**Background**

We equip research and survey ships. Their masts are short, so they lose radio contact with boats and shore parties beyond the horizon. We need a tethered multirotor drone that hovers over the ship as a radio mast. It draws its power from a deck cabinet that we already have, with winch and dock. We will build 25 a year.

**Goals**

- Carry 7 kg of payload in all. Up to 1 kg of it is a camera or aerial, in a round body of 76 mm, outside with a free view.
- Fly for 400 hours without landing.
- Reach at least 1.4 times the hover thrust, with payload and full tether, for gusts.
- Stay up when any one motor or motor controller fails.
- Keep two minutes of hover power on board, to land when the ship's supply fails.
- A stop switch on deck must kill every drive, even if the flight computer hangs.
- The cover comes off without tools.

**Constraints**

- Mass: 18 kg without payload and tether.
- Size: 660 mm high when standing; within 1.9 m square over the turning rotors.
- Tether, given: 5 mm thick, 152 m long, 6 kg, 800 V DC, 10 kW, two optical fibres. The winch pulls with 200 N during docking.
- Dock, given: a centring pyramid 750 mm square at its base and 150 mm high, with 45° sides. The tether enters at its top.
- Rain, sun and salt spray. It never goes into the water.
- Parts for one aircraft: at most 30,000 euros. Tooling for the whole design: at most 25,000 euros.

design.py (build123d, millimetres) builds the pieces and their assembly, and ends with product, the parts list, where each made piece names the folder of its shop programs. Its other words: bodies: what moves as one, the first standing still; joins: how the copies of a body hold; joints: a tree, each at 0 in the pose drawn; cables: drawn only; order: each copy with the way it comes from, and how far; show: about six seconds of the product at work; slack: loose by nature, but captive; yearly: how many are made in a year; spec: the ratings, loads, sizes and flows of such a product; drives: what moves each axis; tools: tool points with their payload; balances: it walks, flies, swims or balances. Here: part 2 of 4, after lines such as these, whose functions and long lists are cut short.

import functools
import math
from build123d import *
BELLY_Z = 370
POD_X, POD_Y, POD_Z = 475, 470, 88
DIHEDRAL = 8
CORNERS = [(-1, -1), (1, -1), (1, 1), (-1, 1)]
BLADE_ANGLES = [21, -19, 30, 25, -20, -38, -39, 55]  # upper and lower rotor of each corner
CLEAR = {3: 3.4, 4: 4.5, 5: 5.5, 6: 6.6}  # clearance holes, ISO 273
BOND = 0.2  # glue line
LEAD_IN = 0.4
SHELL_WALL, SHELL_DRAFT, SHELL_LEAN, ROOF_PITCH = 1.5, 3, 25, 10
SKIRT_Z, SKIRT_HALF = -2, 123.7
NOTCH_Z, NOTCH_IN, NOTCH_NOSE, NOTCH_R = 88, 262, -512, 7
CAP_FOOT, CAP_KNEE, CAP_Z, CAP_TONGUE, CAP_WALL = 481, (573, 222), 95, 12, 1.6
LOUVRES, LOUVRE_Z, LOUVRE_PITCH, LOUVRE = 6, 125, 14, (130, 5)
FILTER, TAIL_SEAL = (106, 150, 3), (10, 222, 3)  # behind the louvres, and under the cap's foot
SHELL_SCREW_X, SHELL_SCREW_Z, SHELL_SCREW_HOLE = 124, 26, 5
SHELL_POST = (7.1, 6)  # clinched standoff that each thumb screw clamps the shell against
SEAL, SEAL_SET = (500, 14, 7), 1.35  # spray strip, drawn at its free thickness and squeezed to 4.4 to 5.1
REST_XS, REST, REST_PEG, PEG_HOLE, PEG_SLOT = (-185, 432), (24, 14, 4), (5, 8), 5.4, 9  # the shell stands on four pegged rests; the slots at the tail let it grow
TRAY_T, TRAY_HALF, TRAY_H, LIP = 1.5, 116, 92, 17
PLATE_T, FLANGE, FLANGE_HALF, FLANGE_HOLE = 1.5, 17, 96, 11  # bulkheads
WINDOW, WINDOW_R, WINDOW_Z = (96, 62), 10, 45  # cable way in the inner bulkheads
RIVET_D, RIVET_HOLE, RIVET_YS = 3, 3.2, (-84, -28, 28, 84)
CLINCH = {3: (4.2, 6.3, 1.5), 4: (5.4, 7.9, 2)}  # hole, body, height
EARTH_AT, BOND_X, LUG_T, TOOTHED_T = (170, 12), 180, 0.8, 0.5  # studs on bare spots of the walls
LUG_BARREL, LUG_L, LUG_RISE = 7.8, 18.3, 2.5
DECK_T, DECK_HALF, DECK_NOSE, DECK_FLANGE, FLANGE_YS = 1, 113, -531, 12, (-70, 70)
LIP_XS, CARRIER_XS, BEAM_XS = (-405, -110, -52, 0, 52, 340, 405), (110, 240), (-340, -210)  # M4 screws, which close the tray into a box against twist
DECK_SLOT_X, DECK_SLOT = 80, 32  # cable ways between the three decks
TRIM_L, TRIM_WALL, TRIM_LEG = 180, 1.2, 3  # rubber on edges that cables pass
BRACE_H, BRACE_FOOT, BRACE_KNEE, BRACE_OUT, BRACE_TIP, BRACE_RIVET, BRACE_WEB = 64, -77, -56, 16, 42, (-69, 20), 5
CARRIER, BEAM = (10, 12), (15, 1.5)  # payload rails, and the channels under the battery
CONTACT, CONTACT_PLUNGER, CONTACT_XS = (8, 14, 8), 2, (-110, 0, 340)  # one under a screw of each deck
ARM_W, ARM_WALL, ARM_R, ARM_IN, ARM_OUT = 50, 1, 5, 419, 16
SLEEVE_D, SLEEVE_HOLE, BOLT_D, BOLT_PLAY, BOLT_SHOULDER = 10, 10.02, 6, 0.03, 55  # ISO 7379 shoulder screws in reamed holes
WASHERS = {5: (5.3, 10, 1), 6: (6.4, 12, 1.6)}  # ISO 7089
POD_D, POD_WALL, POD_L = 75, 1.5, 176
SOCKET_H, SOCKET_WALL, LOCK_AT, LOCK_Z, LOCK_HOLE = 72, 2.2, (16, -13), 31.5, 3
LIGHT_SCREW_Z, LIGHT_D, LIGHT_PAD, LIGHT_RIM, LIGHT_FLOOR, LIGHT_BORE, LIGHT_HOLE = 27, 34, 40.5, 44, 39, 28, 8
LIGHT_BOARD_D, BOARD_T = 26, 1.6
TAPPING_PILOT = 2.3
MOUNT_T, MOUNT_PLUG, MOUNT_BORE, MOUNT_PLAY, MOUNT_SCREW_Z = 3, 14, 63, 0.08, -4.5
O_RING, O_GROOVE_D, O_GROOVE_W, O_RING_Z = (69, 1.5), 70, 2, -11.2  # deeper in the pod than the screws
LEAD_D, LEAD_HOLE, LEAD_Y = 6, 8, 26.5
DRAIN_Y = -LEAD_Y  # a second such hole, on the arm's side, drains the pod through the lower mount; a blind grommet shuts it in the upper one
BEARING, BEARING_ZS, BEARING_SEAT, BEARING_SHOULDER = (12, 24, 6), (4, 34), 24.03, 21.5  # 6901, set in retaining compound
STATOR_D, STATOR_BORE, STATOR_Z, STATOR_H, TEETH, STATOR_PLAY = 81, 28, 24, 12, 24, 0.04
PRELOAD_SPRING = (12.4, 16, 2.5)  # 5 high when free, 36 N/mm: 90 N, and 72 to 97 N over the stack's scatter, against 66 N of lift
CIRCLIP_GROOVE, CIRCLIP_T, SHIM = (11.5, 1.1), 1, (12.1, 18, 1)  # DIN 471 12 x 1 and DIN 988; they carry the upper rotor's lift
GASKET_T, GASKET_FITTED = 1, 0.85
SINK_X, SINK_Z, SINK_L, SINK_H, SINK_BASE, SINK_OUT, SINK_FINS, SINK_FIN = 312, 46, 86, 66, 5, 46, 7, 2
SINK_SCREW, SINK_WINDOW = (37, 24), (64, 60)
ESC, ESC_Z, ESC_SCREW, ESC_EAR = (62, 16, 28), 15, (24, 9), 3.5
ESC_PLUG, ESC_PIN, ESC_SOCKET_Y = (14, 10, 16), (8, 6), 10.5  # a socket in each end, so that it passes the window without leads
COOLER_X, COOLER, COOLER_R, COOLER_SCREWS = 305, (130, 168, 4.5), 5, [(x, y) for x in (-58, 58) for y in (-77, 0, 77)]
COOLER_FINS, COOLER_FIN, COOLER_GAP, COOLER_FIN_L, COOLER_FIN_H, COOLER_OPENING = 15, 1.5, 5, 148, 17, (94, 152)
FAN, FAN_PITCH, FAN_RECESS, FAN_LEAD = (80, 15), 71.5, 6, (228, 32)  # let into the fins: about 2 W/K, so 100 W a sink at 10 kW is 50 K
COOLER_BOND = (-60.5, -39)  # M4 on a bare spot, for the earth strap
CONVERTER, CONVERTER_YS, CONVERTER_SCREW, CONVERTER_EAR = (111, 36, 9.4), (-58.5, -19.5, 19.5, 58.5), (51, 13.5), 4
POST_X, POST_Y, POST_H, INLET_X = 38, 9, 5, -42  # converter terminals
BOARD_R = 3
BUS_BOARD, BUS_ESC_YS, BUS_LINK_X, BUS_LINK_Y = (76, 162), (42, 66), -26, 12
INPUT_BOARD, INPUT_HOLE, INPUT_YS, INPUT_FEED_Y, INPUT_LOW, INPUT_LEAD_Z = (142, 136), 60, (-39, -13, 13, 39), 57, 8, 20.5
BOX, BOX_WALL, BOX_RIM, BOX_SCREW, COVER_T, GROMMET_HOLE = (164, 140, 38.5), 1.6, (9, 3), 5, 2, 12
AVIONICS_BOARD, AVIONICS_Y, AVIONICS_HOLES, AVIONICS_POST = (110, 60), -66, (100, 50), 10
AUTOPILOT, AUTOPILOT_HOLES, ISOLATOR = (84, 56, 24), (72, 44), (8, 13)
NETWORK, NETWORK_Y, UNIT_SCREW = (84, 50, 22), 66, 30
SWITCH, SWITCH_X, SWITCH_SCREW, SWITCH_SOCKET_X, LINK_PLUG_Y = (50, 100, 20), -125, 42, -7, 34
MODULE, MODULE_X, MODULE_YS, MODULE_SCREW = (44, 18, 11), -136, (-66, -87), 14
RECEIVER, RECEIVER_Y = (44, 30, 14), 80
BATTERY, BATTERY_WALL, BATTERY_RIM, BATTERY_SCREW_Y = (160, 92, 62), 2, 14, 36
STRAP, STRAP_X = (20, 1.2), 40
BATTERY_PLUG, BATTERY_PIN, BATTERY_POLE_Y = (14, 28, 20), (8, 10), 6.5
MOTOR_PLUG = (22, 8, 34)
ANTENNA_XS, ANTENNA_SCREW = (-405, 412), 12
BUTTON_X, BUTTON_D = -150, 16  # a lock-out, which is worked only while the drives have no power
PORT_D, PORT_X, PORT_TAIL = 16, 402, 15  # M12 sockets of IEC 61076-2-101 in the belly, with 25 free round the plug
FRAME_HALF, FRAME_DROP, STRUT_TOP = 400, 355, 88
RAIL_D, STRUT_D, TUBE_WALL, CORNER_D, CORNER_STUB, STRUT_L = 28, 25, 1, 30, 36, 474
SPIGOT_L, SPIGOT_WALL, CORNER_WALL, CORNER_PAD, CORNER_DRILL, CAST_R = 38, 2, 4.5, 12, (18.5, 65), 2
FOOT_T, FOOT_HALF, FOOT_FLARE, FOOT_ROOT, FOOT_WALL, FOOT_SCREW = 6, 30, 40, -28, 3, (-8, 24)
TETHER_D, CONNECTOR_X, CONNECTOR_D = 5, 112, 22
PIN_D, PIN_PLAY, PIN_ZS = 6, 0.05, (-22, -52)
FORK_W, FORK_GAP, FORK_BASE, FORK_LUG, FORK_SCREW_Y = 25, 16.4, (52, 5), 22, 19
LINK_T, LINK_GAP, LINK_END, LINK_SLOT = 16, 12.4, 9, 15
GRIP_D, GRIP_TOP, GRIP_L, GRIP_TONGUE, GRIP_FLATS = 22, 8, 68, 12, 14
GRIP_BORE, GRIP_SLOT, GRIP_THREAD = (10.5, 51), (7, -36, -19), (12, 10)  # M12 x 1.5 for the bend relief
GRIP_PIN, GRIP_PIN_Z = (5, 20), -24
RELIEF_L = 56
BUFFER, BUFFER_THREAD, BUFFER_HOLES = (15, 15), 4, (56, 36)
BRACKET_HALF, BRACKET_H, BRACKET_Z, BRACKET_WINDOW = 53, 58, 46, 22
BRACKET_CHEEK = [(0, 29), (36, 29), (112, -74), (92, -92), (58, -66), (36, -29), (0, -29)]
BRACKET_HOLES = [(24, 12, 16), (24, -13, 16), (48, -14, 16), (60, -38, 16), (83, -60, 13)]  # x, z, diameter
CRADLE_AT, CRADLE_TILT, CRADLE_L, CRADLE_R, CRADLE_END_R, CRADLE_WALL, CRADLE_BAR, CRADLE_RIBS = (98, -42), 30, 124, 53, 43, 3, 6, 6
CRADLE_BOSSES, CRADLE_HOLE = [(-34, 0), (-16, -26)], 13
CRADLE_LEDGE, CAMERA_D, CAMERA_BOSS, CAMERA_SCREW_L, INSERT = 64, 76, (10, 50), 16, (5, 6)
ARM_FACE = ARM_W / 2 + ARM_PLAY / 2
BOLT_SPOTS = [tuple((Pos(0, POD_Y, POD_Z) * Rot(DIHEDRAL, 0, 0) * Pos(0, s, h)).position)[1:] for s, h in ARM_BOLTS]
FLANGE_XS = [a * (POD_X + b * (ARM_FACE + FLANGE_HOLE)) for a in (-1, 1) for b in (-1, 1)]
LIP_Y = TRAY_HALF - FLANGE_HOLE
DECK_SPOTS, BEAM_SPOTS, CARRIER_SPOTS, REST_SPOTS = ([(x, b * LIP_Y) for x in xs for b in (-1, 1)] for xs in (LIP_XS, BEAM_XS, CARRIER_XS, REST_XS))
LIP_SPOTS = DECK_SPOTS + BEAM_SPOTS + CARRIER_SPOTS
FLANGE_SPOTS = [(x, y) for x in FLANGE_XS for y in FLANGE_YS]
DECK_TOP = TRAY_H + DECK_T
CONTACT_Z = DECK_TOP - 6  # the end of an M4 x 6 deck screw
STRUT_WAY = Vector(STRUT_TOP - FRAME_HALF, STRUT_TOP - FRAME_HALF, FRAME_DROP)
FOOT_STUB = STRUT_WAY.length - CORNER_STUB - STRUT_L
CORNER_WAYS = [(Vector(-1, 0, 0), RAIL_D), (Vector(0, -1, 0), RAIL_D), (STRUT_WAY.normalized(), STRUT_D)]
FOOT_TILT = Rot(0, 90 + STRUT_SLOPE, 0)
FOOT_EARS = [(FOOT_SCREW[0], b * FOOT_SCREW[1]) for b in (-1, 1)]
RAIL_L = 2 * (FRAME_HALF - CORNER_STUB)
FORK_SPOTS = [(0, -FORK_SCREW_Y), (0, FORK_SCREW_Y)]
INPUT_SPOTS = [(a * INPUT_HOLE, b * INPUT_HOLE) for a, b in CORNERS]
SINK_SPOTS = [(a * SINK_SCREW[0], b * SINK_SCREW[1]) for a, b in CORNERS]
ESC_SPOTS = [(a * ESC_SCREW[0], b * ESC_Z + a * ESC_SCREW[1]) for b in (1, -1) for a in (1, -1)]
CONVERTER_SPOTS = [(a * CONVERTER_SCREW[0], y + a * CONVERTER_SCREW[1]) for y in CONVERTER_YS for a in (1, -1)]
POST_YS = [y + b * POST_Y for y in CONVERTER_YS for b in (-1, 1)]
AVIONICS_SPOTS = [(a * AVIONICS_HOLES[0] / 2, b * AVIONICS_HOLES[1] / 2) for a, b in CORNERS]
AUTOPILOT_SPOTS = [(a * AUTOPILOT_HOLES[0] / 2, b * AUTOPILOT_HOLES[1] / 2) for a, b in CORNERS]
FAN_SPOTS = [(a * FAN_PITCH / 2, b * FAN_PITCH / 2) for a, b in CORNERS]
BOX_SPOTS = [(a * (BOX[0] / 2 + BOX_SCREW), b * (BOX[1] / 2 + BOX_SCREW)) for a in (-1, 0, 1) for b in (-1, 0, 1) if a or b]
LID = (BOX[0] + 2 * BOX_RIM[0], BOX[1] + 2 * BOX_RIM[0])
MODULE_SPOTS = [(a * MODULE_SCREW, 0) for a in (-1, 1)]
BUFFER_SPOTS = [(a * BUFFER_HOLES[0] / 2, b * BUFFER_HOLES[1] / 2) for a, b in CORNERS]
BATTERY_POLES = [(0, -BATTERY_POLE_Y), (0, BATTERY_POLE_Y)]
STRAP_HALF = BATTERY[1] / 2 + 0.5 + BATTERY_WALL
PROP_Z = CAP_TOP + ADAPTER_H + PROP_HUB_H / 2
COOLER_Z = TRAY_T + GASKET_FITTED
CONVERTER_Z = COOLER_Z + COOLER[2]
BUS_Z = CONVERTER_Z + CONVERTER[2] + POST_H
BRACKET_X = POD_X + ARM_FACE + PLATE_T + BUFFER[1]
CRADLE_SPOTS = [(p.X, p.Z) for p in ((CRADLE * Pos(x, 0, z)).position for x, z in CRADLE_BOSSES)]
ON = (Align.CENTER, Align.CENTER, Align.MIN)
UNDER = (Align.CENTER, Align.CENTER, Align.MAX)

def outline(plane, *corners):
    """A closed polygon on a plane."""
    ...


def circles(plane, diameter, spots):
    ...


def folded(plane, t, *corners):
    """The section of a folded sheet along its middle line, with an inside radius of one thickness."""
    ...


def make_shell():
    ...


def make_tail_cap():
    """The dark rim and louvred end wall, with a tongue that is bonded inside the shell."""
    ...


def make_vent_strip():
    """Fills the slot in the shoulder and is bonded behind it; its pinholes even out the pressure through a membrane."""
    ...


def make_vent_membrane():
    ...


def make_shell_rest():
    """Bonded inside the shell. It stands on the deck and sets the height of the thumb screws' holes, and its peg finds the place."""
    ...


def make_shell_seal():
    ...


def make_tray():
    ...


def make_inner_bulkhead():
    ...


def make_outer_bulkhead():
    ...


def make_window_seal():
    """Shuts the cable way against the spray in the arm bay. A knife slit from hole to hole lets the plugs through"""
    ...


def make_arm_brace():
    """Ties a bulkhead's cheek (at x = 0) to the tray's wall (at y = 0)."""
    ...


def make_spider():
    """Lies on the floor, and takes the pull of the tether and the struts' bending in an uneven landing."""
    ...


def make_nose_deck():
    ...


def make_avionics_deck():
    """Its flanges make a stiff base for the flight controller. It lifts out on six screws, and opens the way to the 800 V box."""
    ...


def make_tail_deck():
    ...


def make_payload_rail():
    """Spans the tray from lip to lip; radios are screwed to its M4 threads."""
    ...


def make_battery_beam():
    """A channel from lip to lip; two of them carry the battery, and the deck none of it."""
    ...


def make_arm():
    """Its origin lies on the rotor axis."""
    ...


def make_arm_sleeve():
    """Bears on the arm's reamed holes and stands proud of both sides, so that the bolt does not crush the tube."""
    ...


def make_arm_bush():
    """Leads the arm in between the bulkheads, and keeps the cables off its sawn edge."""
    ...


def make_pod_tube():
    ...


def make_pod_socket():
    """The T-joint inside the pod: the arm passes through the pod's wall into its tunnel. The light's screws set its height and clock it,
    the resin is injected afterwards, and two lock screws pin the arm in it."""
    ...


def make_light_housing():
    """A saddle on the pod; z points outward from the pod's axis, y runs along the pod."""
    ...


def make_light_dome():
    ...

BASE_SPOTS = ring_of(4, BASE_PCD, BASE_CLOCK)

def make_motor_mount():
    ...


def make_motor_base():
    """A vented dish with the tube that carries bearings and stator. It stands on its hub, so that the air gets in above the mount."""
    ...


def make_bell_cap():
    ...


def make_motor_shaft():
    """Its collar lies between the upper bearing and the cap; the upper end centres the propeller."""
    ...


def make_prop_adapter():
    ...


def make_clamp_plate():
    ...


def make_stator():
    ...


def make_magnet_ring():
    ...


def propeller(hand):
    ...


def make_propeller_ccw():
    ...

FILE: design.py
def make_propeller_cw():
    return propeller(-1)


# ---------------------------------------------------------------- Heat sinks
def sink_section():
    pitch = (SINK_L - SINK_FIN) / (SINK_FINS - 1)
    with BuildSketch() as section:
        Rectangle(SINK_L, SINK_BASE, align=(Align.CENTER, Align.MIN))
        with GridLocations(pitch, 1, SINK_FINS, 1):
            Rectangle(SINK_FIN, SINK_OUT, align=(Align.CENTER, Align.MIN))
        fillet(section.vertices(), 0.8)
    return section.sketch


def make_controller_sink():
    """Upright fins in the rotor wash; two speed controllers lie on its back, at y = 0."""
    with BuildPart() as sink:
        extrude(sink_section(), amount=SINK_H / 2, both=True)
        extrude(circles(Plane.XZ, CLEAR[3], SINK_SPOTS), amount=-SINK_BASE, mode=Mode.SUBTRACT)
        extrude(circles(Plane.XZ, 3, ESC_SPOTS), amount=-SINK_BASE, mode=Mode.SUBTRACT)
    return sink.part


def gasket(outside, opening, spots):
    with BuildPart() as sheet:
        with BuildSketch():
            RectangleRounded(*outside, 2)
            RectangleRounded(*opening, 2, mode=Mode.SUBTRACT)
            with Locations(*spots):
                Circle(CLEAR[3] / 2, mode=Mode.SUBTRACT)
        extrude(amount=GASKET_T)
    return sheet.part


def make_controller_gasket():
    return gasket((SINK_L, SINK_H + 2), SINK_WINDOW, SINK_SPOTS)


def make_converter_gasket():
    return gasket(COOLER[:2], COOLER_OPENING, COOLER_SCREWS)


def make_converter_sink():
    """Four converters lie on it in thermal paste; its fins reach down through the floor, and a fan is let into them."""
    with BuildPart() as sink:
        with BuildSketch():
            RectangleRounded(*COOLER[:2], COOLER_R)
        extrude(amount=COOLER[2])
        with GridLocations(COOLER_FIN + COOLER_GAP, 1, COOLER_FINS, 1):
            Box(COOLER_FIN, COOLER_FIN_L, COOLER_FIN_H, align=UNDER)
        with Locations((0, 0, FAN_RECESS - COOLER_FIN_H)):
            Box(COOLER[0], FAN[0] + 1, FAN_RECESS, align=UNDER, mode=Mode.SUBTRACT)
        extrude(circles(Plane.XY, 3, COOLER_SCREWS + CONVERTER_SPOTS + FAN_SPOTS), amount=COOLER[2], mode=Mode.SUBTRACT)
        extrude(circles(Plane.XY, 4, [COOLER_BOND]), amount=COOLER[2], mode=Mode.SUBTRACT)
    return sink.part


# ---------------------------------------------------------------- Landing frame
def tube(diameter, length):
    with BuildPart() as piece:
        Cylinder(diameter / 2, length, align=ON)
        Cylinder(diameter / 2 - TUBE_WALL, length, align=ON, mode=Mode.SUBTRACT)
    return piece.part


def make_rail():
    return tube(RAIL_D, RAIL_L)


def make_strut():
    return tube(STRUT_D, STRUT_L)


def spigot_bore(diameter):
    return diameter / 2 - TUBE_WALL - BOND - SPIGOT_WALL


def stub(diameter, shoulder, root, start=0.0):
    """Along z: a stub that ends flush with its tube, and the spigot that is bonded into it."""
    r, end = diameter / 2 - TUBE_WALL - BOND, shoulder + SPIGOT_L
    with BuildPart() as piece:
        revolve(outline(Plane.XZ, (0, start), (root / 2, start), (diameter / 2, shoulder), (r, shoulder), (r, end - 1), (r - LEAD_IN, end), (0, end)), Axis.Z)
    return piece.part


def corner_bore(way, diameter):
    """Out through one spigot. Its round end hollows the ball to an even wall, and meets the other rail's in a mitre."""
    r, hollow = spigot_bore(diameter), CORNER_D / 2 - CORNER_WALL
    with BuildPart() as bore:
        with BuildSketch(Plane((0, 0, 0), x_dir=(0, 0, 1), z_dir=Vector(0, 0, 1).cross(way))):
            with BuildLine():
                Polyline((hollow, 0), (r, CORNER_STUB), (r, 5 * SPIGOT_L), (0, 5 * SPIGOT_L), (0, -hollow))
                CenterArc((0, 0), hollow, -90, 90)
            make_face()
        revolve(axis=Axis((0, 0, 0), way))
        split(bisect_by=Plane((0, 0, 0), z_dir=way - Vector(way.Y, way.X, 0)), keep=Keep.TOP)
    return bore.part


def corner_casting():
    with BuildPart() as corner:
        Sphere(CORNER_D / 2, rotation=(0, 0, 45))
        Cylinder(CORNER_PAD / 2, CORNER_D / 2, align=UNDER)
        for way, diameter in CORNER_WAYS:
            with Locations(Plane((0, 0, 0), z_dir=way)):
                add(stub(diameter, CORNER_STUB, diameter + 1))
        stubs = corner.faces().filter_by(GeomType.CONE)
        fillet([e for e in corner.edges() if sum(e in face.edges() for face in stubs) == 2], CAST_R)
        for way, diameter in CORNER_WAYS[:2]:
            add(corner_bore(way, diameter), mode=Mode.SUBTRACT)
    return corner.part


def make_frame_corner():
    """A hollow node; it stands on the pad under its ball. The ball and the rails' spigots are cored, the strut's is drilled."""
    r, end = CORNER_DRILL[0] / 2, CORNER_STUB + SPIGOT_L
    floor = end - CORNER_DRILL[1]
    with BuildPart() as hole:
        revolve(outline(Plane.XZ, (0, floor - r / math.tan(math.radians(59))), (r, floor), (r, end), (0, end)), Axis.Z)
    with BuildPart() as corner:
        add(corner_casting())
        with Locations(Plane((0, 0, 0), z_dir=STRUT_WAY)):
            add(hole.part, mode=Mode.SUBTRACT)
    return corner.part


def foot_bore(upper):
    """The hollow of the flare, or that of the spigot."""
    r, wide, start = spigot_bore(STRUT_D), FOOT_FLARE / 2 - FOOT_WALL, 3 * FOOT_ROOT
    corners = [(0, start), (wide, start), (wide, FOOT_ROOT)] if upper else [(0, FOOT_STUB + 3 * SPIGOT_L), (r, FOOT_STUB + 3 * SPIGOT_L)]
    with BuildPart() as bore:
        revolve(outline(Plane.XZ, *corners, (r, FOOT_STUB - 4), (0, FOOT_STUB - 4)), Axis.Z)
    return FOOT_TILT * bore.part


def foot_casting():
    with BuildPart() as foot:
        with Locations(FOOT_TILT):
            add(stub(STRUT_D, FOOT_STUB, FOOT_FLARE, FOOT_ROOT))
        split(bisect_by=Plane.XY, keep=Keep.BOTTOM)
        with BuildSketch() as plan:
            ear = [(FOOT_SCREW[0] - 8, FOOT_HALF), (FOOT_SCREW[0] + 8, FOOT_HALF)]
            Polygon((46, 0), *ear[::-1], (-40, 0), *[(x, -y) for x, y in ear], align=None)
            fillet(plan.vertices(), 7)
        extrude(amount=-FOOT_T)
        fillet([e for e in foot.edges().filter_by(GeomType.ELLIPSE) if abs(e.center().Z + FOOT_T) < 0.01], CAST_R)
        for upper in (True, False):
            add(foot_bore(upper), mode=Mode.SUBTRACT)
    return foot.part


def make_strut_foot():
    """Screwed under the belly; x points along the diagonal."""
    with BuildPart() as foot:
        add(foot_casting())
        extrude(circles(Plane.XY, CLEAR[5], FOOT_EARS), amount=-FOOT_T, mode=Mode.SUBTRACT)
    return foot.part


# ---------------------------------------------------------------- Tether anchor
def fork_outline():
    with BuildSketch(Plane.YZ) as side:
        Rectangle(*FORK_BASE, align=(Align.CENTER, Align.MAX))
        Rectangle(FORK_LUG, -PIN_ZS[0], align=(Align.CENTER, Align.MAX))
        with Locations((0, PIN_ZS[0])):
            Circle(FORK_LUG / 2)
        fillet([v for v in side.vertices() if abs(v.Y + FORK_BASE[1]) < 0.01 and abs(v.X) < FORK_LUG], 3.2)
    return side.sketch


def make_anchor_fork():
    with BuildPart() as fork:
        extrude(fork_outline(), amount=FORK_W / 2, both=True)
        with Locations((0, 0, -FORK_BASE[1])):
            Box(FORK_GAP, FORK_BASE[0], 40, align=UNDER, mode=Mode.SUBTRACT)
        extrude(circles(Plane.YZ, PIN_D, [(0, PIN_ZS[0])]), amount=FORK_W, both=True, mode=Mode.SUBTRACT)
        extrude(circles(Plane.XY, CLEAR[5], FORK_SPOTS), amount=-FORK_BASE[1], mode=Mode.SUBTRACT)
    return fork.part


LINK_L = PIN_ZS[0] - PIN_ZS[1]


def link_outline():
    with BuildSketch(Plane.YZ) as side:
        Circle(FORK_W / 2)
        Rectangle(FORK_W, LINK_L + LINK_END, align=(Align.CENTER, Align.MAX))
        with Locations((0, LINK_SLOT - LINK_L)):
            RectangleRounded(LINK_GAP, LINK_L, 3.2, align=(Align.CENTER, Align.MAX), mode=Mode.SUBTRACT)
    return side.sketch


def make_anchor_link():
    """Its two pins cross, so that the tether can lean any way."""
    with BuildPart() as link:
        extrude(link_outline(), amount=LINK_T / 2, both=True)
        extrude(circles(Plane.YZ, PIN_D, [(0, 0)]), amount=LINK_T, both=True, mode=Mode.SUBTRACT)
        extrude(circles(Plane.XZ, PIN_D, [(0, -LINK_L)]), amount=FORK_W, both=True, mode=Mode.SUBTRACT)
    return link.part


def make_tether_grip():
    """The tether's aramid is eye-spliced round a cross pin and then potted; the cores leave slack by the side slot."""
    r, core, (thread, tapped) = GRIP_D / 2, GRIP_BORE[0] / 2, GRIP_THREAD
    with BuildPart() as grip:
        revolve(outline(Plane.XZ, (0, GRIP_TOP), (r - 4, GRIP_TOP), (r, GRIP_TOP - 4), (r, 1 - GRIP_L), (r - 1, -GRIP_L), (thread / 2, -GRIP_L), (thread / 2, tapped - GRIP_L), (core, tapped - GRIP_L),
                        (core, GRIP_BORE[1] - GRIP_L), (0, GRIP_BORE[1] - GRIP_L + core * math.tan(math.radians(20)))), Axis.Z)
        with Locations(*[(0, b * (GRIP_TONGUE + GRIP_D) / 2, -GRIP_FLATS) for b in (-1, 1)]):
            Box(GRIP_D, GRIP_D, GRIP_L, align=ON, mode=Mode.SUBTRACT)
        extrude(circles(Plane.XZ, PIN_D, [(0, 0)]), amount=GRIP_D, both=True, mode=Mode.SUBTRACT)
        extrude(circles(Plane.XZ, GRIP_PIN[0], [(0, GRIP_PIN_Z)]), amount=GRIP_D, both=True, mode=Mode.SUBTRACT)
        with BuildSketch(Plane.YZ.offset(1)):
            with Locations((0, (GRIP_SLOT[1] + GRIP_SLOT[2]) / 2)):
                SlotCenterToCenter(GRIP_SLOT[2] - GRIP_SLOT[1], GRIP_SLOT[0], rotation=90)
        extrude(amount=-GRIP_D, mode=Mode.SUBTRACT)
    return grip.part


# ---------------------------------------------------------------- Payload mount
def make_payload_bracket():
    """x = 0 lies on the rubber buffers."""
    side = BRACKET_HALF + PLATE_T / 2
    with BuildPart() as bracket:
        extrude(folded(Plane.XY, PLATE_T, (8, -side), (PLATE_T / 2, -side), (PLATE_T / 2, side), (8, side)), amount=BRACKET_H / 2, both=True)
        for y in (BRACKET_HALF, -BRACKET_HALF - PLATE_T):
            with BuildSketch(Plane.XZ.offset(y)) as cheek:
                Polygon(*[(max(x, 6), z) for x, z in BRACKET_CHEEK[::-1]], align=None)
                fillet([v for v in cheek.vertices() if v.X > 30], 8)
                for x, z, diameter in [*BRACKET_HOLES, *[(x, z, CLEAR[3]) for x, z in CRADLE_SPOTS]]:
                    with Locations((x, z)):
                        Circle(diameter / 2, mode=Mode.SUBTRACT)
            extrude(amount=PLATE_T)
        extrude(circles(Plane.YZ, CLEAR[4], BUFFER_SPOTS), amount=PLATE_T, mode=Mode.SUBTRACT)
        extrude(circles(Plane.YZ, BRACKET_WINDOW, [(0, 0)]), amount=PLATE_T, mode=Mode.SUBTRACT)
    return bracket.part


CAMERA_SCREW_Z = (CRADLE_L - CAMERA_BOSS[0]) / 2 - 1


def make_payload_cradle():
    """A barrel for a camera or an aerial: a pierced back, and open hoops and ribs in front. The load stands on a ledge, and a thumb screw clamps it."""
    half, bay = CRADLE_L / 2, (CRADLE_L - 4 * CRADLE_BAR) / 3
    with BuildSketch() as gaps:
        Circle(CRADLE_R + 5)
        Circle(CRADLE_END_R / 2, mode=Mode.SUBTRACT)
        with PolarLocations(CRADLE_R, CRADLE_RIBS, 30):
            Rectangle(2 * CRADLE_R - 10, CRADLE_BAR, mode=Mode.SUBTRACT)
        split(bisect_by=Plane.YZ)
    with BuildPart() as cradle:
        with BuildSketch(Plane.XZ):
            with BuildLine():
                outer = ThreePointArc((CRADLE_END_R, -half), (CRADLE_R - 0.5, 0), (CRADLE_END_R, half))
                inner = ThreePointArc((CRADLE_END_R - CRADLE_WALL, -half), (CRADLE_R - 0.5 - CRADLE_WALL, 0), (CRADLE_END_R - CRADLE_WALL, half))
                Line(outer @ 0, inner @ 0)
                Line(outer @ 1, inner @ 1)
            make_face()
        revolve(axis=Axis.Z)
        for k in range(3):
            extrude(Pos(0, 0, CRADLE_BAR - half + k * (bay + CRADLE_BAR)) * gaps.sketch, amount=bay, dir=(0, 0, 1), mode=Mode.SUBTRACT)
        with Locations(*[(0, 0, b * CRADLE_L / 3) for b in (-1, 0, 1)]), PolarLocations(CRADLE_R - 5, 5, 120, 150):
            Cylinder(CRADLE_HOLE / 2, 20, rotation=(0, 90, 0), mode=Mode.SUBTRACT)
        for b in (-1, 1):  # pads for the bracket's cheeks
            with BuildSketch(Plane.XZ.offset(b * BRACKET_HALF)):
                for x, z in CRADLE_BOSSES:
                    with Locations((x / 2, z)):
                        SlotCenterToCenter(abs(x), 9)
            extrude(amount=-b * 9)
        extrude(circles(Plane.XZ, TAPPING_PILOT, CRADLE_BOSSES), amount=CRADLE_R + 1, both=True, mode=Mode.SUBTRACT)
        with Locations((0, 0, -half)):
            add(ring(CRADLE_LEDGE, 2 * CRADLE_END_R - 1, CRADLE_WALL))
        pad = Plane.XZ.offset(-CAMERA_BOSS[1])
        extrude(circles(pad, CAMERA_BOSS[0], [(0, CAMERA_SCREW_Z)]), amount=CAMERA_BOSS[1] - CRADLE_END_R + 2)
        extrude(circles(pad, INSERT[0], [(0, CAMERA_SCREW_Z)]), amount=CAMERA_SCREW_L, mode=Mode.SUBTRACT)
    return cradle.part


# ---------------------------------------------------------------- Boards
def board(long, wide, hole, spots, thick=BOARD_T):
    with BuildPart() as plate:
        with BuildSketch():
            RectangleRounded(long, wide, BOARD_R)
            with Locations(*spots):
                Circle(hole / 2, mode=Mode.SUBTRACT)
        extrude(amount=thick)
    return plate.part


def make_input_board():
    return board(*INPUT_BOARD, 3.2, INPUT_SPOTS)


BOX_LEADS = [*[(a, y) for a in (-1, 1) for y in INPUT_YS], (1, INPUT_FEED_Y)]


def make_input_box():
    """Shuts the 800 V board in against spray and fingers. Flame-retardant PA12"""
    long, wide, high = BOX
    with BuildPart() as box:
        with BuildSketch():
            RectangleRounded(long + 2 * BOX_WALL, wide + 2 * BOX_WALL, 2 + BOX_WALL)
        extrude(amount=high)
        with BuildSketch(Plane.XY.offset(high)):
            RectangleRounded(*LID, BOARD_R)
        extrude(amount=-BOX_RIM[1])
        extrude(circles(Plane.XY.offset(high), 7.5, BOX_SPOTS), amount=-10)
        with BuildSketch(Plane.XY.offset(BOX_WALL)):
            RectangleRounded(long, wide, 2)
        extrude(amount=high, mode=Mode.SUBTRACT)
        extrude(circles(Plane.XY.offset(high), TAPPING_PILOT, BOX_SPOTS), amount=-8.5, mode=Mode.SUBTRACT)
        extrude(circles(Plane.XY, CLEAR[3], INPUT_SPOTS), amount=BOX_WALL, mode=Mode.SUBTRACT)
        for a, y in BOX_LEADS:
            extrude(circles(Plane.YZ, GROMMET_HOLE, [(y, INPUT_LEAD_Z)]), amount=a * long, mode=Mode.SUBTRACT)
    return box.part


def make_input_gasket():
    return gasket(LID, BOX[:2], BOX_SPOTS)


def make_input_cover():
    return board(*LID, CLEAR[3], BOX_SPOTS, COVER_T)


def make_bus_board():
    return board(*BUS_BOARD, 4.3, [(0, y) for y in POST_YS])


def make_avionics_board():
    return board(*AVIONICS_BOARD, 3.2, AVIONICS_SPOTS)


def make_light_board():
    with BuildPart() as disc:
        Cylinder(LIGHT_BOARD_D / 2, BOARD_T, align=ON)
    return disc.part


# ---------------------------------------------------------------- Bought units
def make_speed_controller():
    with BuildPart() as unit:
        with BuildSketch(Plane.XZ):
            RectangleRounded(ESC[0], ESC[2], 2)
        extrude(amount=ESC[1])
        with BuildSketch(Plane.XZ.offset(ESC_EAR)):
            with Locations(*[(a * (ESC_SCREW[0] + 3), a * (ESC_SCREW[1] + 3)) for a in (-1, 1)]):
                RectangleRounded(13, 13, 3)
        extrude(amount=ESC[1], mode=Mode.SUBTRACT)
        extrude(circles(Plane.XZ, CLEAR[3], [(a * ESC_SCREW[0], a * ESC_SCREW[1]) for a in (-1, 1)]), amount=ESC_EAR, mode=Mode.SUBTRACT)
        for a in (-1, 1):
            extrude(circles(Plane.YZ.offset(a * ESC[0] / 2), ESC_PIN[0], [(-ESC_SOCKET_Y, 0)]), amount=-a * (ESC_PIN[1] + 1), mode=Mode.SUBTRACT)
    return unit.part


def make_controller_plug():
    """Its contacts are drawn as one nose"""
    with BuildPart() as plug:
        add(case(ESC_PLUG, [], 2))
        Cylinder((ESC_PIN[0] + 0.04) / 2, ESC_PIN[1], align=UNDER)
    return plug.part


def make_fan():
    """The guard lies at z = 0. The impeller is drawn at rest, in one with the frame"""
    size, high = FAN
    bore = size / 2 - 2
    with BuildPart() as fan:
        with BuildSketch():
            RectangleRounded(size, size, 4)
            Circle(bore, mode=Mode.SUBTRACT)
        extrude(amount=high)
        extrude(circles(Plane.XY, CLEAR[3], FAN_SPOTS), amount=high, mode=Mode.SUBTRACT)
        Cylinder(14, high - 2, align=ON)
        with BuildSketch():
            for radius in (31, 22.5):
                Circle(radius)
                Circle(radius - 1.5, mode=Mode.SUBTRACT)
            with PolarLocations(0, 2, 45, 180):
                Rectangle(size - 2, 2.5)
        extrude(amount=1.5)
        with Locations((0, 0, high / 2)), PolarLocations(24.5, 7):
            Box(23, 13, 1, rotation=(35, 0, 0))
    return fan.part


def make_converter():
    posts = [(POST_X, b * POST_Y) for b in (-1, 1)]
    with BuildPart() as unit:
        Box(*CONVERTER, align=ON)
        with BuildSketch(Plane.XY.offset(CONVERTER_EAR)):
            with Locations(*[(a * (CONVERTER_SCREW[0] + 3), a * (CONVERTER_SCREW[1] + 3)) for a in (-1, 1)]):
                RectangleRounded(13, 13, 3)
        extrude(amount=CONVERTER[2], mode=Mode.SUBTRACT)
        extrude(circles(Plane.XY, CLEAR[3], [(a * CONVERTER_SCREW[0], a * CONVERTER_SCREW[1]) for a in (-1, 1)]), amount=CONVERTER_EAR, mode=Mode.SUBTRACT)
        extrude(circles(Plane.XY.offset(CONVERTER[2]), 8, posts), amount=POST_H)
        extrude(circles(Plane.XY.offset(CONVERTER[2] + POST_H), 4, posts), amount=-8, mode=Mode.SUBTRACT)
        with Locations((INLET_X, 0, CONVERTER[2])):  # keyed inlet plug
            Box(12, 16, 7.5, align=ON)
    return unit.part


def case(size, spots, radius=3):
    """A closed case with M3 holes in its underside."""
    with BuildPart() as unit:
        with BuildSketch():
            RectangleRounded(size[0], size[1], radius)
        extrude(amount=size[2])
        chamfer(unit.faces().sort_by(Axis.Z)[-1].edges(), 1)
        if spots:
            extrude(circles(Plane.XY, 3, spots), amount=7, mode=Mode.SUBTRACT)
    return unit.part


def make_flight_controller():
    long, wide, high = AUTOPILOT
    with BuildPart() as unit:
        add(case((long, wide - 22, high - 8), []))
        add(board(long, wide, CLEAR[3], AUTOPILOT_SPOTS, 2))
        add(case((38, 38, high), []))  # heated block of three inertial units
    return unit.part


def make_network_switch():
    with BuildPart() as unit:
        add(case(NETWORK, [(a * UNIT_SCREW, 0) for a in (-1, 1)]))
        with Locations((0, 0, NETWORK[2])), GridLocations(1, 6, 1, 7):
            Box(NETWORK[0] - 14, 3, 3, mode=Mode.SUBTRACT)
    return unit.part


def make_diode_switch():
    """Three shrouded sockets on top take the battery and the links to both bus boards."""
    with BuildPart() as unit:
        add(case(SWITCH, [(0, b * SWITCH_SCREW) for b in (-1, 1)]))
        poles = [(SWITCH_SOCKET_X, k * LINK_PLUG_Y + y) for k in (-1, 0, 1) for _, y in BATTERY_POLES]
        extrude(circles(Plane.XY.offset(SWITCH[2]), BATTERY_PIN[0], poles), amount=-BATTERY_PIN[1] - 1, mode=Mode.SUBTRACT)
    return unit.part


def make_power_module():
    return case(MODULE, MODULE_SPOTS)


def make_stop_receiver():
    with BuildPart() as unit:
        add(case(RECEIVER, MODULE_SPOTS))
        with Locations((-MODULE_SCREW, 0, RECEIVER[2])):  # aerial
            Cylinder(4, 40, align=ON)
    return unit.part


def make_grommet(cable, wall):
    """Pushed into a wall whose near face is z = 0; its membrane grips the cable."""
    r, hole = cable / 2, GROMMET_HOLE / 2 + 0.2
    with BuildPart() as grommet:
        revolve(outline(Plane.XZ, (r, 5), (r + 1, 5), (hole + 1.5, 1.5), (hole + 1.5, 0), (hole, 0), (hole, -wall), (hole + 0.6, -wall), (hole - 1, -wall - 2), (r, -wall - 2)), Axis.Z)
    return grommet.part


def pad(size):
    with BuildPart() as piece:
        Box(*size, align=ON)
    return piece.part


def make_louvre_filter():
    return pad(FILTER)


def make_tail_seal():
    return pad(TAIL_SEAL)


def make_battery_plug():
    with BuildPart() as plug:
        add(case(BATTERY_PLUG, []))
        extrude(circles(Plane.XY, BATTERY_PIN[0] + 0.04, BATTERY_POLES), amount=-BATTERY_PIN[1])
    return plug.part


def make_motor_plug():
    """Plug and socket, mated; the lead runs along z."""
    with BuildPart() as plug:
        with BuildSketch():
            RectangleRounded(*MOTOR_PLUG[:2], 3)
        extrude(amount=MOTOR_PLUG[2] / 2, both=True)
    return plug.part


def make_deck_contact():
    """Bonded to the tray's wall, with its back at y = 0. The end of a deck screw holds its plunger down, as drawn"""
    with BuildPart() as contact:
        with Locations((0, 0, -CONTACT_PLUNGER)):
            Box(*CONTACT, align=(Align.CENTER, Align.MAX, Align.MAX))
        with Locations((0, LIP_Y - TRAY_HALF + TRAY_T, 0)):
            Cylinder(1.5, CONTACT_PLUNGER + 1, align=UNDER)
    return contact.part


def make_earth_lug():
    with BuildPart() as lug:
        with BuildSketch():
            Circle(4.25)
            Rectangle(9, 3.4, align=(Align.MIN, Align.CENTER))
            Circle(2.15, mode=Mode.SUBTRACT)
        extrude(amount=LUG_T)
        extrude(circles(Plane.YZ.offset(LUG_BARREL), 4.9, [(0, LUG_RISE)]), amount=LUG_L - LUG_BARREL)
    return lug.part


def make_deck_trim():
    """The deck's edge lies at x = 0, its metal toward -x."""
    with BuildPart() as trim:
        with BuildSketch(Plane.XZ):
            with Locations(((TRIM_WALL - TRIM_LEG) / 2, DECK_T / 2)):
                RectangleRounded(TRIM_WALL + TRIM_LEG, DECK_T + 2 * TRIM_WALL, 0.8)
            Rectangle(TRIM_LEG, DECK_T, align=(Align.MAX, Align.MIN), mode=Mode.SUBTRACT)
        extrude(amount=TRIM_L / 2, both=True)
    return trim.part


def make_battery():
    return case(BATTERY, [])


def make_battery_strap():
    low, high = 0, BATTERY_WALL + BATTERY[2]
    with BuildPart() as strap:
        with BuildSketch(Plane.YZ):
            with Locations((0, (low + high) / 2)):
                RectangleRounded(2 * (STRAP_HALF + STRAP[1]), high - low + 2 * STRAP[1], 2)
                RectangleRounded(2 * STRAP_HALF, high - low, 0.8, mode=Mode.SUBTRACT)
        extrude(amount=STRAP[0] / 2, both=True)
    return strap.part


def make_satellite_antenna():
    with BuildPart() as antenna:
        revolve(outline(Plane.XZ, (0, 0), (17, 0), (17, 8), (6, 10), (6, 36), (24, 40), (24, 50), (18, 58), (0, 60)), Axis.Z)
        extrude(circles(Plane.XY, 3, [(0, b * ANTENNA_SCREW) for b in (-1, 1)]), amount=7, mode=Mode.SUBTRACT)
    return antenna.part

def buffer(diameter, height, thread, depth):
    with BuildPart() as mount:
        Cylinder(diameter / 2, height, align=ON)
        Cylinder(thread / 2, depth, align=ON, mode=Mode.SUBTRACT)
        with Locations((0, 0, height)):
            Cylinder(thread / 2, depth, align=UNDER, mode=Mode.SUBTRACT)
    return mount.part


def make_isolator():
    return buffer(*ISOLATOR, 3, 4.6)


def make_buffer():
    return buffer(*BUFFER, 4, BUFFER_THREAD)


def panel_part(thread, behind, flange, front):
    """Fitted through a panel whose outside is z = 0: the threaded barrel points to +z."""
    with BuildPart() as unit:
        Cylinder(thread / 2, behind, align=ON)
        Cylinder(flange[0] / 2, flange[1], align=UNDER)
        Cylinder(front[0] / 2, front[1], align=UNDER)
    return unit.part


def make_tether_connector():
    return panel_part(CONNECTOR_D, 20, (30, 3), (18, 14))


def make_panel_socket():
    with BuildPart() as socket:
        revolve(outline(Plane.XZ, (0, PORT_TAIL), (PORT_D / 2, PORT_TAIL), (PORT_D / 2, 0), (10, 0), (10, -4), (6, -4), (6, 5), (4.2, 5), (4.2, -3.5), (0, -3.5)), Axis.Z)
    return socket.part


def make_arming_button():
    return panel_part(BUTTON_D, 24, (18, 1.5), (12, 2.5))


def make_tether_plug():
    with BuildPart() as plug:
        revolve(outline(Plane.XZ, (9, -3), (12.5, -3), (12.5, -18), (9, -20), (9, -32), (5, -44), (0, -44), (0, -14), (9, -14)), Axis.Z)
    return plug.part


def make_dust_cap():
    with BuildPart() as cap:
        revolve(outline(Plane.XZ, (0, 0), (3, 0), (3, -3), (10, -4), (10, -16), (9, -16), (9, -6), (0, -6)), Axis.Z)
    return cap.part


def make_bend_relief():
    with BuildPart() as relief:
        revolve(outline(Plane.XZ, (TETHER_D / 2, 8), (GRIP_THREAD[0] / 2, 8), (GRIP_THREAD[0] / 2, 0), (9, 0), (9, -12), (7, -15), (4.5, -RELIEF_L), (TETHER_D / 2, -RELIEF_L)), Axis.Z)
        with BuildSketch():
            RegularPolygon(12, 6, major_radius=False)
            Circle(8, mode=Mode.SUBTRACT)
        extrude(amount=-5)
    return relief.part


# ---------------------------------------------------------------- Standard parts
def screw(d, length, head, key):
    """The head is given as corners from the shank's edge to its top."""
    top = head[-1][1]
    with BuildPart() as piece:
        revolve(outline(Plane.XZ, (0, -length), (0.38 * d, -length), (d / 2, 0.12 * d - length), (d / 2, 0), *head, (0, top)), Axis.Z)
        with BuildSketch(Plane.XY.offset(top)):
            RegularPolygon(key / 2, 6, major_radius=False)
        extrude(amount=-0.55 * top, mode=Mode.SUBTRACT)
    return piece.part


def make_cap_screw(d, length):
    r, key = {3: (2.75, 2.5), 4: (3.5, 3), 5: (4.25, 4)}[d]
    return screw(d, length, [(r, 0), (r, 0.9 * d), (0.9 * r, d)], key)


def make_button_screw(d, length):
    r, high, key = {3: (2.85, 1.65, 2), 4: (3.8, 2.2, 2.5), 5: (4.75, 2.75, 3)}[d]
    return screw(d, length, [(r, 0), (r, 0.15 * high), (0.78 * r, 0.62 * high), (0.42 * r, high)], key)


def make_tapping_screw(length):
    return screw(2.9, length, [(2.8, 0), (2.8, 1.2), (1.6, 2.2)], 2)


def make_thumb_screw(length):
    with BuildPart() as piece:
        Cylinder(2, length, align=UNDER)
        Cylinder(4, 6, align=ON)
        with BuildSketch(Plane.XY.offset(6)):
            Circle(8)
            with PolarLocations(8, 20):
                Rectangle(0.8, 0.8, rotation=45, mode=Mode.SUBTRACT)
        extrude(amount=3.5)
    return piece.part


def make_shoulder_screw(diameter, shoulder):
    with BuildPart() as piece:
        add(screw(5, shoulder + 9.5, [(5, 0), (5, 4), (4.5, 4.5)], 3))
        Cylinder(diameter / 2, shoulder, align=UNDER)
    return piece.part


def make_grip_pin():
    with BuildPart() as pin:
        Cylinder(GRIP_PIN[0] / 2, GRIP_PIN[1], align=ON)
        chamfer(pin.edges().filter_by(GeomType.CIRCLE), 0.5)
    return pin.part


def hexagon(flats, height, bore):
    with BuildPart() as piece:
        with BuildSketch():
            RegularPolygon(flats / 2, 6, major_radius=False)
            Circle(bore / 2, mode=Mode.SUBTRACT)
        extrude(amount=height)
    return piece.part


def make_lock_nut(d):
    flats, body, high = {4: (7, 3.2, 5), 5: (8, 4.7, 6.2)}[d]
    with BuildPart() as nut:
        add(hexagon(flats, body, d))
        revolve(outline(Plane.XZ, (d / 2, body), (0.47 * flats, body), (0.4 * flats, high), (d / 2, high)), Axis.Z)
    return nut.part


def make_jam_nut(thread, flats):
    return hexagon(flats, 3, thread)


def make_standoff(length, stud=0):
    with BuildPart() as post:
        add(hexagon(5.5, length, 3))
        if stud:
            Cylinder(2, length - 7, align=ON)
            Cylinder(1.5, stud, align=UNDER)
    return post.part


def make_clinch_nut(d):
    hole, body, high = CLINCH[d]
    with BuildPart() as nut:
        revolve(outline(Plane.XZ, (d / 2, -0.9), (hole / 2, -0.9), (hole / 2, 0), (body / 2, 0), (body / 2, high), (d / 2, high)), Axis.Z)
    return nut.part


def make_insert():
    with BuildPart() as insert:
        Cylinder(INSERT[0] / 2, INSERT[1], align=UNDER)
        Cylinder(2, INSERT[1], align=UNDER, mode=Mode.SUBTRACT)
    return insert.part


def make_rivet():
    grip = TRAY_T + PLATE_T
    with BuildPart() as rivet:
        with BuildSketch(Plane.XZ):
            with BuildLine():
                RadiusArc((0, 1.8), (2.625, 0), 2.82)
                Polyline((2.625, 0), (RIVET_D / 2, 0), (RIVET_D / 2, -grip), (2.625, -grip))
                RadiusArc((2.625, -grip), (0, -grip - 1.8), 2.82)
                Line((0, -grip - 1.8), (0, 1.8))
            make_face()
        revolve(axis=Axis.Z)
    return rivet.part


def ring(bore, outside, height):
    with BuildPart() as piece:
        Cylinder(outside / 2, height, align=ON)
        Cylinder(bore / 2, height, align=ON, mode=Mode.SUBTRACT)
    return piece.part


def make_bearing_inner():
    return ring(BEARING[0], 15.8, BEARING[2])


def make_bearing_outer():
    with BuildPart() as piece:
        add(ring(20.4, BEARING[1], BEARING[2]))
        with Locations((0, 0, 0.3)):  # balls and seals
            add(ring(15.9, 21, BEARING[2] - 0.6))
    return piece.part


def make_shim():
    return ring(*SHIM)


def make_preload_spring():
    """Crest to crest, drawn as a plain ring of its working height."""
    return ring(*PRELOAD_SPRING)


def make_washer(d):
    return ring(*WASHERS[d])


def make_toothed_washer():
    return ring(4.3, 8, TOOTHED_T)


def make_wave_washer():
    return ring(4.3, 9, 0.5)


def make_shell_post():
    return ring(4, *SHELL_POST)


def make_circlip():
    inner = CIRCLIP_GROOVE[0] / 2
    with BuildPart() as clip:
        with BuildSketch():
            with Locations((0, 0.35)):
                Circle(inner + 1.45)
            with Locations((-3.35, -0.6 * inner), (3.35, -0.6 * inner)):
                Rectangle(3.4, inner, align=(Align.CENTER, Align.MAX))
            Circle(inner + 3.3, mode=Mode.INTERSECT)
            Circle(inner, mode=Mode.SUBTRACT)
            Rectangle(3.3, 3 * inner, align=(Align.CENTER, Align.MAX), mode=Mode.SUBTRACT)
            with Locations((-3.35, -6.55), (3.35, -6.55)):
                Circle(0.85, mode=Mode.SUBTRACT)
        extrude(amount=CIRCLIP_T)
    return clip.part


def make_lead_grommet(cable=LEAD_D):
    with BuildPart() as grommet:
        revolve(outline(Plane.XZ, (cable / 2, MOUNT_T), (LEAD_HOLE / 2 + 0.2, MOUNT_T), (LEAD_HOLE / 2 + 0.2, 0), (4.8, 0), (4.8, -1.5), (cable / 2, -1.5)), Axis.Z)
    return grommet.part


def make_blind_grommet():
    return make_lead_grommet(0)


def make_o_ring():
    with BuildPart() as seal:
        Torus((O_GROOVE_D + O_RING[1]) / 2, O_RING[1] / 2)
    return seal.part


# ---------------------------------------------------------------- Places
AIR = Pos(0, 0, BELLY_Z)
FLIP = Rot(180, 0, 0)
TOWARD_X = {1: Rot(0, 90, 0), -1: Rot(0, -90, 0)}
TOWARD_Y = {1: Rot(-90, 0, 0), -1: Rot(90, 0, 0)}
SIDE = {1: Rot(0, 0, 0), -1: Rot(0, 0, 180)}
QUARTER = {(1, 1): Rot(0, 0, 0), (-1, -1): Rot(0, 0, 180), (1, -1): Rot(180, 0, 0), (-1, 1): Rot(0, 180, 0)}
PODS = [AIR * Pos(a * POD_X, b * POD_Y, POD_Z) * SIDE[b] for a, b in CORNERS]
ARMS = [pod * Rot(DIHEDRAL, 0, 0) for pod in PODS]
LIGHTS = [pod * TOWARD_Y[1] for pod in PODS]
MOTORS = [pod * Rot(0, flip, 0) * Pos(0, 0, POD_L / 2) for pod in PODS for flip in (0, 180)]
UPS = [1, -1] * 4
BELLS = [motor * Rot(0, 0, up * angle) for motor, up, angle in zip(MOTORS, UPS, BLADE_ANGLES)]
PROPS = [Pos((motor * Pos(0, 0, PROP_Z)).position) * Rot(0, 0, angle) for motor, angle in zip(MOTORS, BLADE_ANGLES)]
BOLTS = [(a, b * y, z, k) for a, b in CORNERS for k, (y, z) in enumerate(BOLT_SPOTS)]
BOLT_PACKING = (WASHERS[6][2], PLATE_T)  # a washer on the inner bolt, the brace on the outer: either keeps the nut off the shoulder, so that it clamps
BRACES = [AIR * Pos(a * (POD_X - ARM_FACE - PLATE_T), b * TRAY_HALF, BOLT_SPOTS[1][1]) * QUARTER[a, b] for a, b in CORNERS]
SINKS = [AIR * Pos(a * SINK_X, b * (TRAY_HALF + GASKET_FITTED), SINK_Z) * SIDE[b] for a, b in CORNERS]
COOLERS = [AIR * SIDE[a] * Pos(COOLER_X, 0, COOLER_Z) for a in (-1, 1)]
BUSES = [AIR * SIDE[a] * Pos(COOLER_X + POST_X, 0, BUS_Z) for a in (-1, 1)]
FRAME = [AIR * Rot(0, 0, 90 * k) * Pos(FRAME_HALF, FRAME_HALF, -FRAME_DROP) for k in range(4)]
STRUTS = [corner * Plane((0, 0, 0), z_dir=STRUT_WAY).location * Pos(0, 0, CORNER_STUB) for corner in FRAME]
DECK = AIR * Pos(0, 0, DECK_TOP)
BRACKET = AIR * Pos(BRACKET_X, 0, BRACKET_Z)
GRIP = AIR * Pos(0, 0, PIN_ZS[1])
PORTS = [AIR * Pos(a * PORT_X, 0) for a in (-1, 1)]
PIVOTS = [AIR * Pos(0, 0, PIN_ZS[0]) * TOWARD_X[-1], GRIP * TOWARD_Y[-1]]
STUDS = [SIDE[b] * Pos(x, TRAY_HALF - TRAY_T, EARTH_AT[1]) * TOWARD_Y[-1] * SIDE[-1] for x, b in ((EARTH_AT[0], 1), (-BOND_X, 1), (-BOND_X, -1))]
BONDS = [SIDE[a] * Pos(COOLER_X + COOLER_BOND[0], COOLER_BOND[1], CONVERTER_Z) * SIDE[-1] for a in (-1, 1)]
FANS = [place * Pos(0, 0, FAN_RECESS - COOLER_FIN_H - FAN[1]) for place in COOLERS]
TRIMS = [AIR * SIDE[a] * Pos(DECK_SLOT_X + DECK_SLOT / 2, 0, TRAY_H) * SIDE[-1] for a in (-1, 1)]
ESC_Y = TRAY_HALF + GASKET_FITTED - ESC_SOCKET_Y
POD_LEAD = (Vector(0, 1, 30), Vector(0, LEAD_Y, 76))  # from the arm's hole to the mount's grommet, with the plug half way
POD_PLUG = Plane((POD_LEAD[0] + POD_LEAD[1]) / 2, x_dir=(1, 0, 0), z_dir=POD_LEAD[1] - POD_LEAD[0]).location
CAP_SLOPE = Vector(CAP_KNEE[0] - CAP_FOOT, 0, CAP_KNEE[1] - NOTCH_Z).normalized()
PLUG_X = SWITCH_X + SWITCH_SOCKET_X


def cap_wall(z, inset):
    """A point in the tail cap's sloping wall."""
    return Vector(CAP_FOOT - inset, 0, NOTCH_Z) + CAP_SLOPE * ((z - NOTCH_Z) / CAP_SLOPE.Z)


def controller_plugs(end):
    """The places at the controllers' ends toward the arms (1) or toward the middle (-1)."""
    return [AIR * Pos(a * (SINK_X + end * ESC[0] / 2), b * ESC_Y, SINK_Z + up * ESC_Z) * TOWARD_X[a * end] for a, b in CORNERS for up in (1, -1)]


CAP_AT = (130, 22, -86)  # the connector's dust cap hangs on a cord

if __name__ == "__main__":
    inner_bulkhead, outer_bulkhead, brace, carrier, seal = make_inner_bulkhead(), make_outer_bulkhead(), make_arm_brace(), make_payload_rail(), make_shell_seal()
    arm, sleeve, pod_tube, pod_socket = make_arm(), make_arm_sleeve(), make_pod_tube(), make_pod_socket()
    light_housing, light_board, light_dome = make_light_housing(), make_light_board(), make_light_dome()
    mount, base, cap, shaft, adapter, clamp = make_motor_mount(), make_motor_base(), make_bell_cap(), make_motor_shaft(), make_prop_adapter(), make_clamp_plate()
    stator, magnets, inner, outer, shim, circlip, o_ring = make_stator(), make_magnet_ring(), make_bearing_inner(), make_bearing_outer(), make_shim(), make_circlip(), make_o_ring()
    ccw, cw, grommet, blind = make_propeller_ccw(), make_propeller_cw(), make_lead_grommet(), make_blind_grommet()
    sink, sink_gasket, esc = make_controller_sink(), make_controller_gasket(), make_speed_controller()
    cooler, cooler_gasket, converter, bus_board = make_converter_sink(), make_converter_gasket(), make_converter(), make_bus_board()
    rail, strut, corner, foot = make_rail(), make_strut(), make_frame_corner(), make_strut_foot()
    strap, antenna, isolator, damper, port = make_battery_strap(), make_satellite_antenna(), make_isolator(), make_buffer(), make_panel_socket()
    m3x5, m3x6, m3x30, m4x5, m4x6, m4x8, m4x10, m4x20, m5x10 = (make_button_screw(*size) for size in ((3, 5), (3, 6), (3, 30), (4, 5), (4, 6), (4, 8), (4, 10), (4, 20), (5, 10)))
    cap3x8, cap3x10, cap4x35, cap5x16 = (make_cap_screw(*size) for size in ((3, 8), (3, 10), (4, 35), (5, 16)))
    tapping, long_tapping, shell_screw = make_tapping_screw(9.5), make_tapping_screw(13), make_thumb_screw(8)
    pivot, arm_bolt = make_shoulder_screw(PIN_D - PIN_PLAY, FORK_W), make_shoulder_screw(BOLT_D - BOLT_PLAY, BOLT_SHOULDER)
    lock_nut, earth_nut, jam_nut, rivet = make_lock_nut(5), make_lock_nut(4), make_jam_nut(PORT_D, 19), make_rivet()
    washer5, washer6, wave, toothed, spring = make_washer(5), make_washer(6), make_wave_washer(), make_toothed_washer(), make_preload_spring()
    clinch3, clinch4, shell_post, low_post, board_post = make_clinch_nut(3), make_clinch_nut(4), make_shell_post(), make_standoff(INPUT_LOW, 8), make_standoff(AVIONICS_POST)
    rest, deck_trim, window_seal, bush, beam, contact = make_shell_rest(), make_deck_trim(), make_window_seal(), make_arm_bush(), make_battery_beam(), make_deck_contact()
    motor_plug, esc_plug, power_plug, lug, fan, module = make_motor_plug(), make_controller_plug(), make_battery_plug(), make_earth_lug(), make_fan(), make_power_module()
    box_grommet, floor_grommet = make_grommet(4, BOX_WALL), make_grommet(3, TRAY_T)
    skin = SKIRT_HALF - (SHELL_SCREW_Z - 4 - SKIRT_Z) * math.tan(math.radians(SHELL_DRAFT))
    assembly = Compound(children=[
        AIR * make_tray(),  # Tray-1
        AIR * make_shell(),  # Shell-1
        AIR * make_tail_cap(),  # Tail cap-1
        AIR * make_vent_strip(),  # Vent strip-1
        AIR * make_vent_membrane(),  # Vent membrane-1
        AIR * Plane(cap_wall(LOUVRE_Z + (LOUVRES - 1) * LOUVRE_PITCH / 2, 2), x_dir=CAP_SLOPE, z_dir=CAP_SLOPE.cross(Vector(0, 1, 0))).location * make_louvre_filter(),  # Louvre filter-1
        DECK * Pos(cap_wall(CAP_Z, 1).X, 0) * make_tail_seal(),  # Tail seal-1
        *[DECK * Pos(x, b * LIP_Y) * SIDE[b] * rest for x in REST_XS for b in (-1, 1)],  # Shell rest
        *[AIR * Pos(0, b * (TRAY_HALF - SEAL_SET), SHELL_SCREW_Z) * TOWARD_Y[b] * seal for b in (-1, 1)],  # Shell seal
        *[AIR * Pos(a * SHELL_SCREW_X, b * skin, SHELL_SCREW_Z) * TOWARD_Y[b] * shell_screw for a, b in CORNERS],  # Shell screw
        *[AIR * Pos(a * SHELL_SCREW_X, b * (TRAY_HALF - TRAY_T), SHELL_SCREW_Z) * TOWARD_Y[b] * shell_post for a, b in CORNERS],  # Shell post
        *[AIR * place * Pos(0, 0, -TRAY_T) * FLIP * m4x10 for place in STUDS],  # Earth screw
        *[AIR * place * toothed for place in STUDS + BONDS],  # Toothed washer
        *[AIR * place * Pos(0, 0, TOOTHED_T) * lug for place in STUDS + BONDS],  # Earth lug
        *[AIR * place * Pos(0, 0, TOOTHED_T + LUG_T) * earth_nut for place in STUDS],  # Earth nut
        *[AIR * place * Pos(0, 0, TOOTHED_T + LUG_T) * m4x5 for place in BONDS],  # Bond screw
        *[AIR * Pos(a * (POD_X - ARM_FACE), 0) * SIDE[-a] * inner_bulkhead for a in (-1, 1)],  # Inner bulkhead
        *[AIR * Pos(a * (POD_X + ARM_FACE), 0) * SIDE[a] * outer_bulkhead for a in (-1, 1)],  # Outer bulkhead
        *[AIR * Pos(a * (POD_X - ARM_FACE - PLATE_T), 0, WINDOW_Z) * SIDE[-a] * Plane.YZ.location * window_seal for a in (-1, 1)],  # Window seal
        *[place * brace for place in BRACES],  # Arm brace
        *[AIR * Pos(x, y) * FLIP * rivet for x in FLANGE_XS for y in RIVET_YS],  # Rivet
        *[place * Pos(BRACE_RIVET[0], PLATE_T, b * BRACE_RIVET[1]) * TOWARD_Y[1] * rivet for place in BRACES for b in (-1, 1)],  # Rivet
        *[AIR * Pos(x, y, TRAY_H - TRAY_T) * FLIP * clinch4 for x, y in LIP_SPOTS],  # Deck nut
        *[AIR * Pos(x, y, TRAY_H - PLATE_T) * FLIP * clinch4 for x, y in FLANGE_SPOTS],  # Deck nut
        *[AIR * Pos(x, TRAY_HALF - TRAY_T, CONTACT_Z) * contact for x in CONTACT_XS],  # Deck contact
        AIR * Pos(0, 0, TRAY_T) * make_spider(),  # Spider-1
        AIR * Pos(0, 0, TRAY_H) * make_nose_deck(),  # Nose deck-1
        AIR * Pos(0, 0, TRAY_H) * make_avionics_deck(),  # Avionics deck-1
        AIR * Pos(0, 0, TRAY_H) * make_tail_deck(),  # Tail deck-1
        *[place * deck_trim for place in TRIMS],  # Deck trim
        *[DECK * Pos(x, y) * m4x6 for x, y in DECK_SPOTS + FLANGE_SPOTS],  # Deck screw
        *[DECK * Pos(x, 0) * carrier for x in CARRIER_XS],  # Payload rail
        *[DECK * Pos(x, y, CARRIER[1]) * m4x20 for x, y in CARRIER_SPOTS],  # Payload rail screw
        *[DECK * Pos(x, 0) * beam for x in BEAM_XS],  # Battery beam
        *[DECK * Pos(x, y, BEAM[1]) * m4x8 for x, y in BEAM_SPOTS],  # Beam screw
        *[place * arm for place in ARMS],  # Arm
        *[place * Plane.XZ.offset(ARM_IN).location * bush for place in ARMS],  # Arm bush
        *[AIR * Pos(a * POD_X, y, z) * TOWARD_X[1] * sleeve for a, y, z, _ in BOLTS],  # Arm sleeve
        *[AIR * Pos(a * (POD_X + ARM_FACE + PLATE_T + WASHERS[6][2]), y, z) * TOWARD_X[a] * arm_bolt for a, y, z, _ in BOLTS],  # Arm bolt
        *[AIR * Pos(a * (POD_X + ARM_FACE + PLATE_T), y, z) * TOWARD_X[a] * washer6 for a, y, z, _ in BOLTS],  # Bolt washer
        *[AIR * Pos(a * (POD_X - ARM_FACE - PLATE_T), y, z) * TOWARD_X[-a] * washer6 for a, y, z, braced in BOLTS if not braced],  # Bolt washer
        *[AIR * Pos(a * (POD_X - ARM_FACE - PLATE_T - BOLT_PACKING[braced]), y, z) * TOWARD_X[-a] * washer5 for a, y, z, braced in BOLTS],  # Arm washer
        *[AIR * Pos(a * (POD_X - ARM_FACE - PLATE_T - BOLT_PACKING[braced] - WASHERS[5][2]), y, z) * TOWARD_X[-a] * lock_nut for a, y, z, braced in BOLTS],  # Arm nut
        *[motor * Pos(0, 0, -POD_L / 2) * POD_PLUG * motor_plug for motor in MOTORS],  # Motor plug
        *[pod * pod_tube for pod in PODS],  # Pod tube
        *[pod * pod_socket for pod in PODS],  # Pod socket
        *[place * Pos(*LOCK_AT) * Rot(flip, 0, 0) * Pos(0, 0, LOCK_Z) * tapping for place in ARMS for flip in (0, 180)],  # Lock screw
        *[place * light_housing for place in LIGHTS],  # Light housing
        *[place * Pos(0, 0, LIGHT_FLOOR) * light_board for place in LIGHTS],  # Light board
        *[place * Pos(0, 0, LIGHT_RIM) * light_dome for place in LIGHTS],  # Light dome
        *[place * Pos(0, b * LIGHT_SCREW_Z, LIGHT_PAD) * long_tapping for place in LIGHTS for b in (-1, 1)],  # Light screw
        *[motor * mount for motor in MOTORS],  # Motor mount
        *[motor * Pos(0, 0, O_RING_Z) * o_ring for motor in MOTORS],  # O-ring
        *[motor * Pos(0, LEAD_Y) * grommet for motor in MOTORS],  # Lead grommet
        *[motor * Pos(0, DRAIN_Y) * blind for motor in MOTORS[::2]],  # Blind grommet
        *[motor * Rot(0, 0, 45 + 90 * k) * Pos(POD_D / 2, 0, MOUNT_SCREW_Z) * TOWARD_X[1] * m3x6 for motor in MOTORS for k in range(4)],  # Mount screw
        *[motor * base for motor in MOTORS],  # Motor base
        *[motor * Pos(x, y) * FLIP * m4x10 for motor in MOTORS for x, y in BASE_SPOTS],  # Motor screw
        *[motor * Pos(0, 0, STATOR_Z) * stator for motor in MOTORS],  # Stator
        *[motor * Pos(0, 0, z) * outer for motor in MOTORS for z in BEARING_ZS],  # Bearing outer ring
        *[motor * Pos(0, 0, z) * inner for motor in MOTORS for z in BEARING_ZS],  # Bearing inner ring
        *[bell * shaft for bell in BELLS],  # Motor shaft
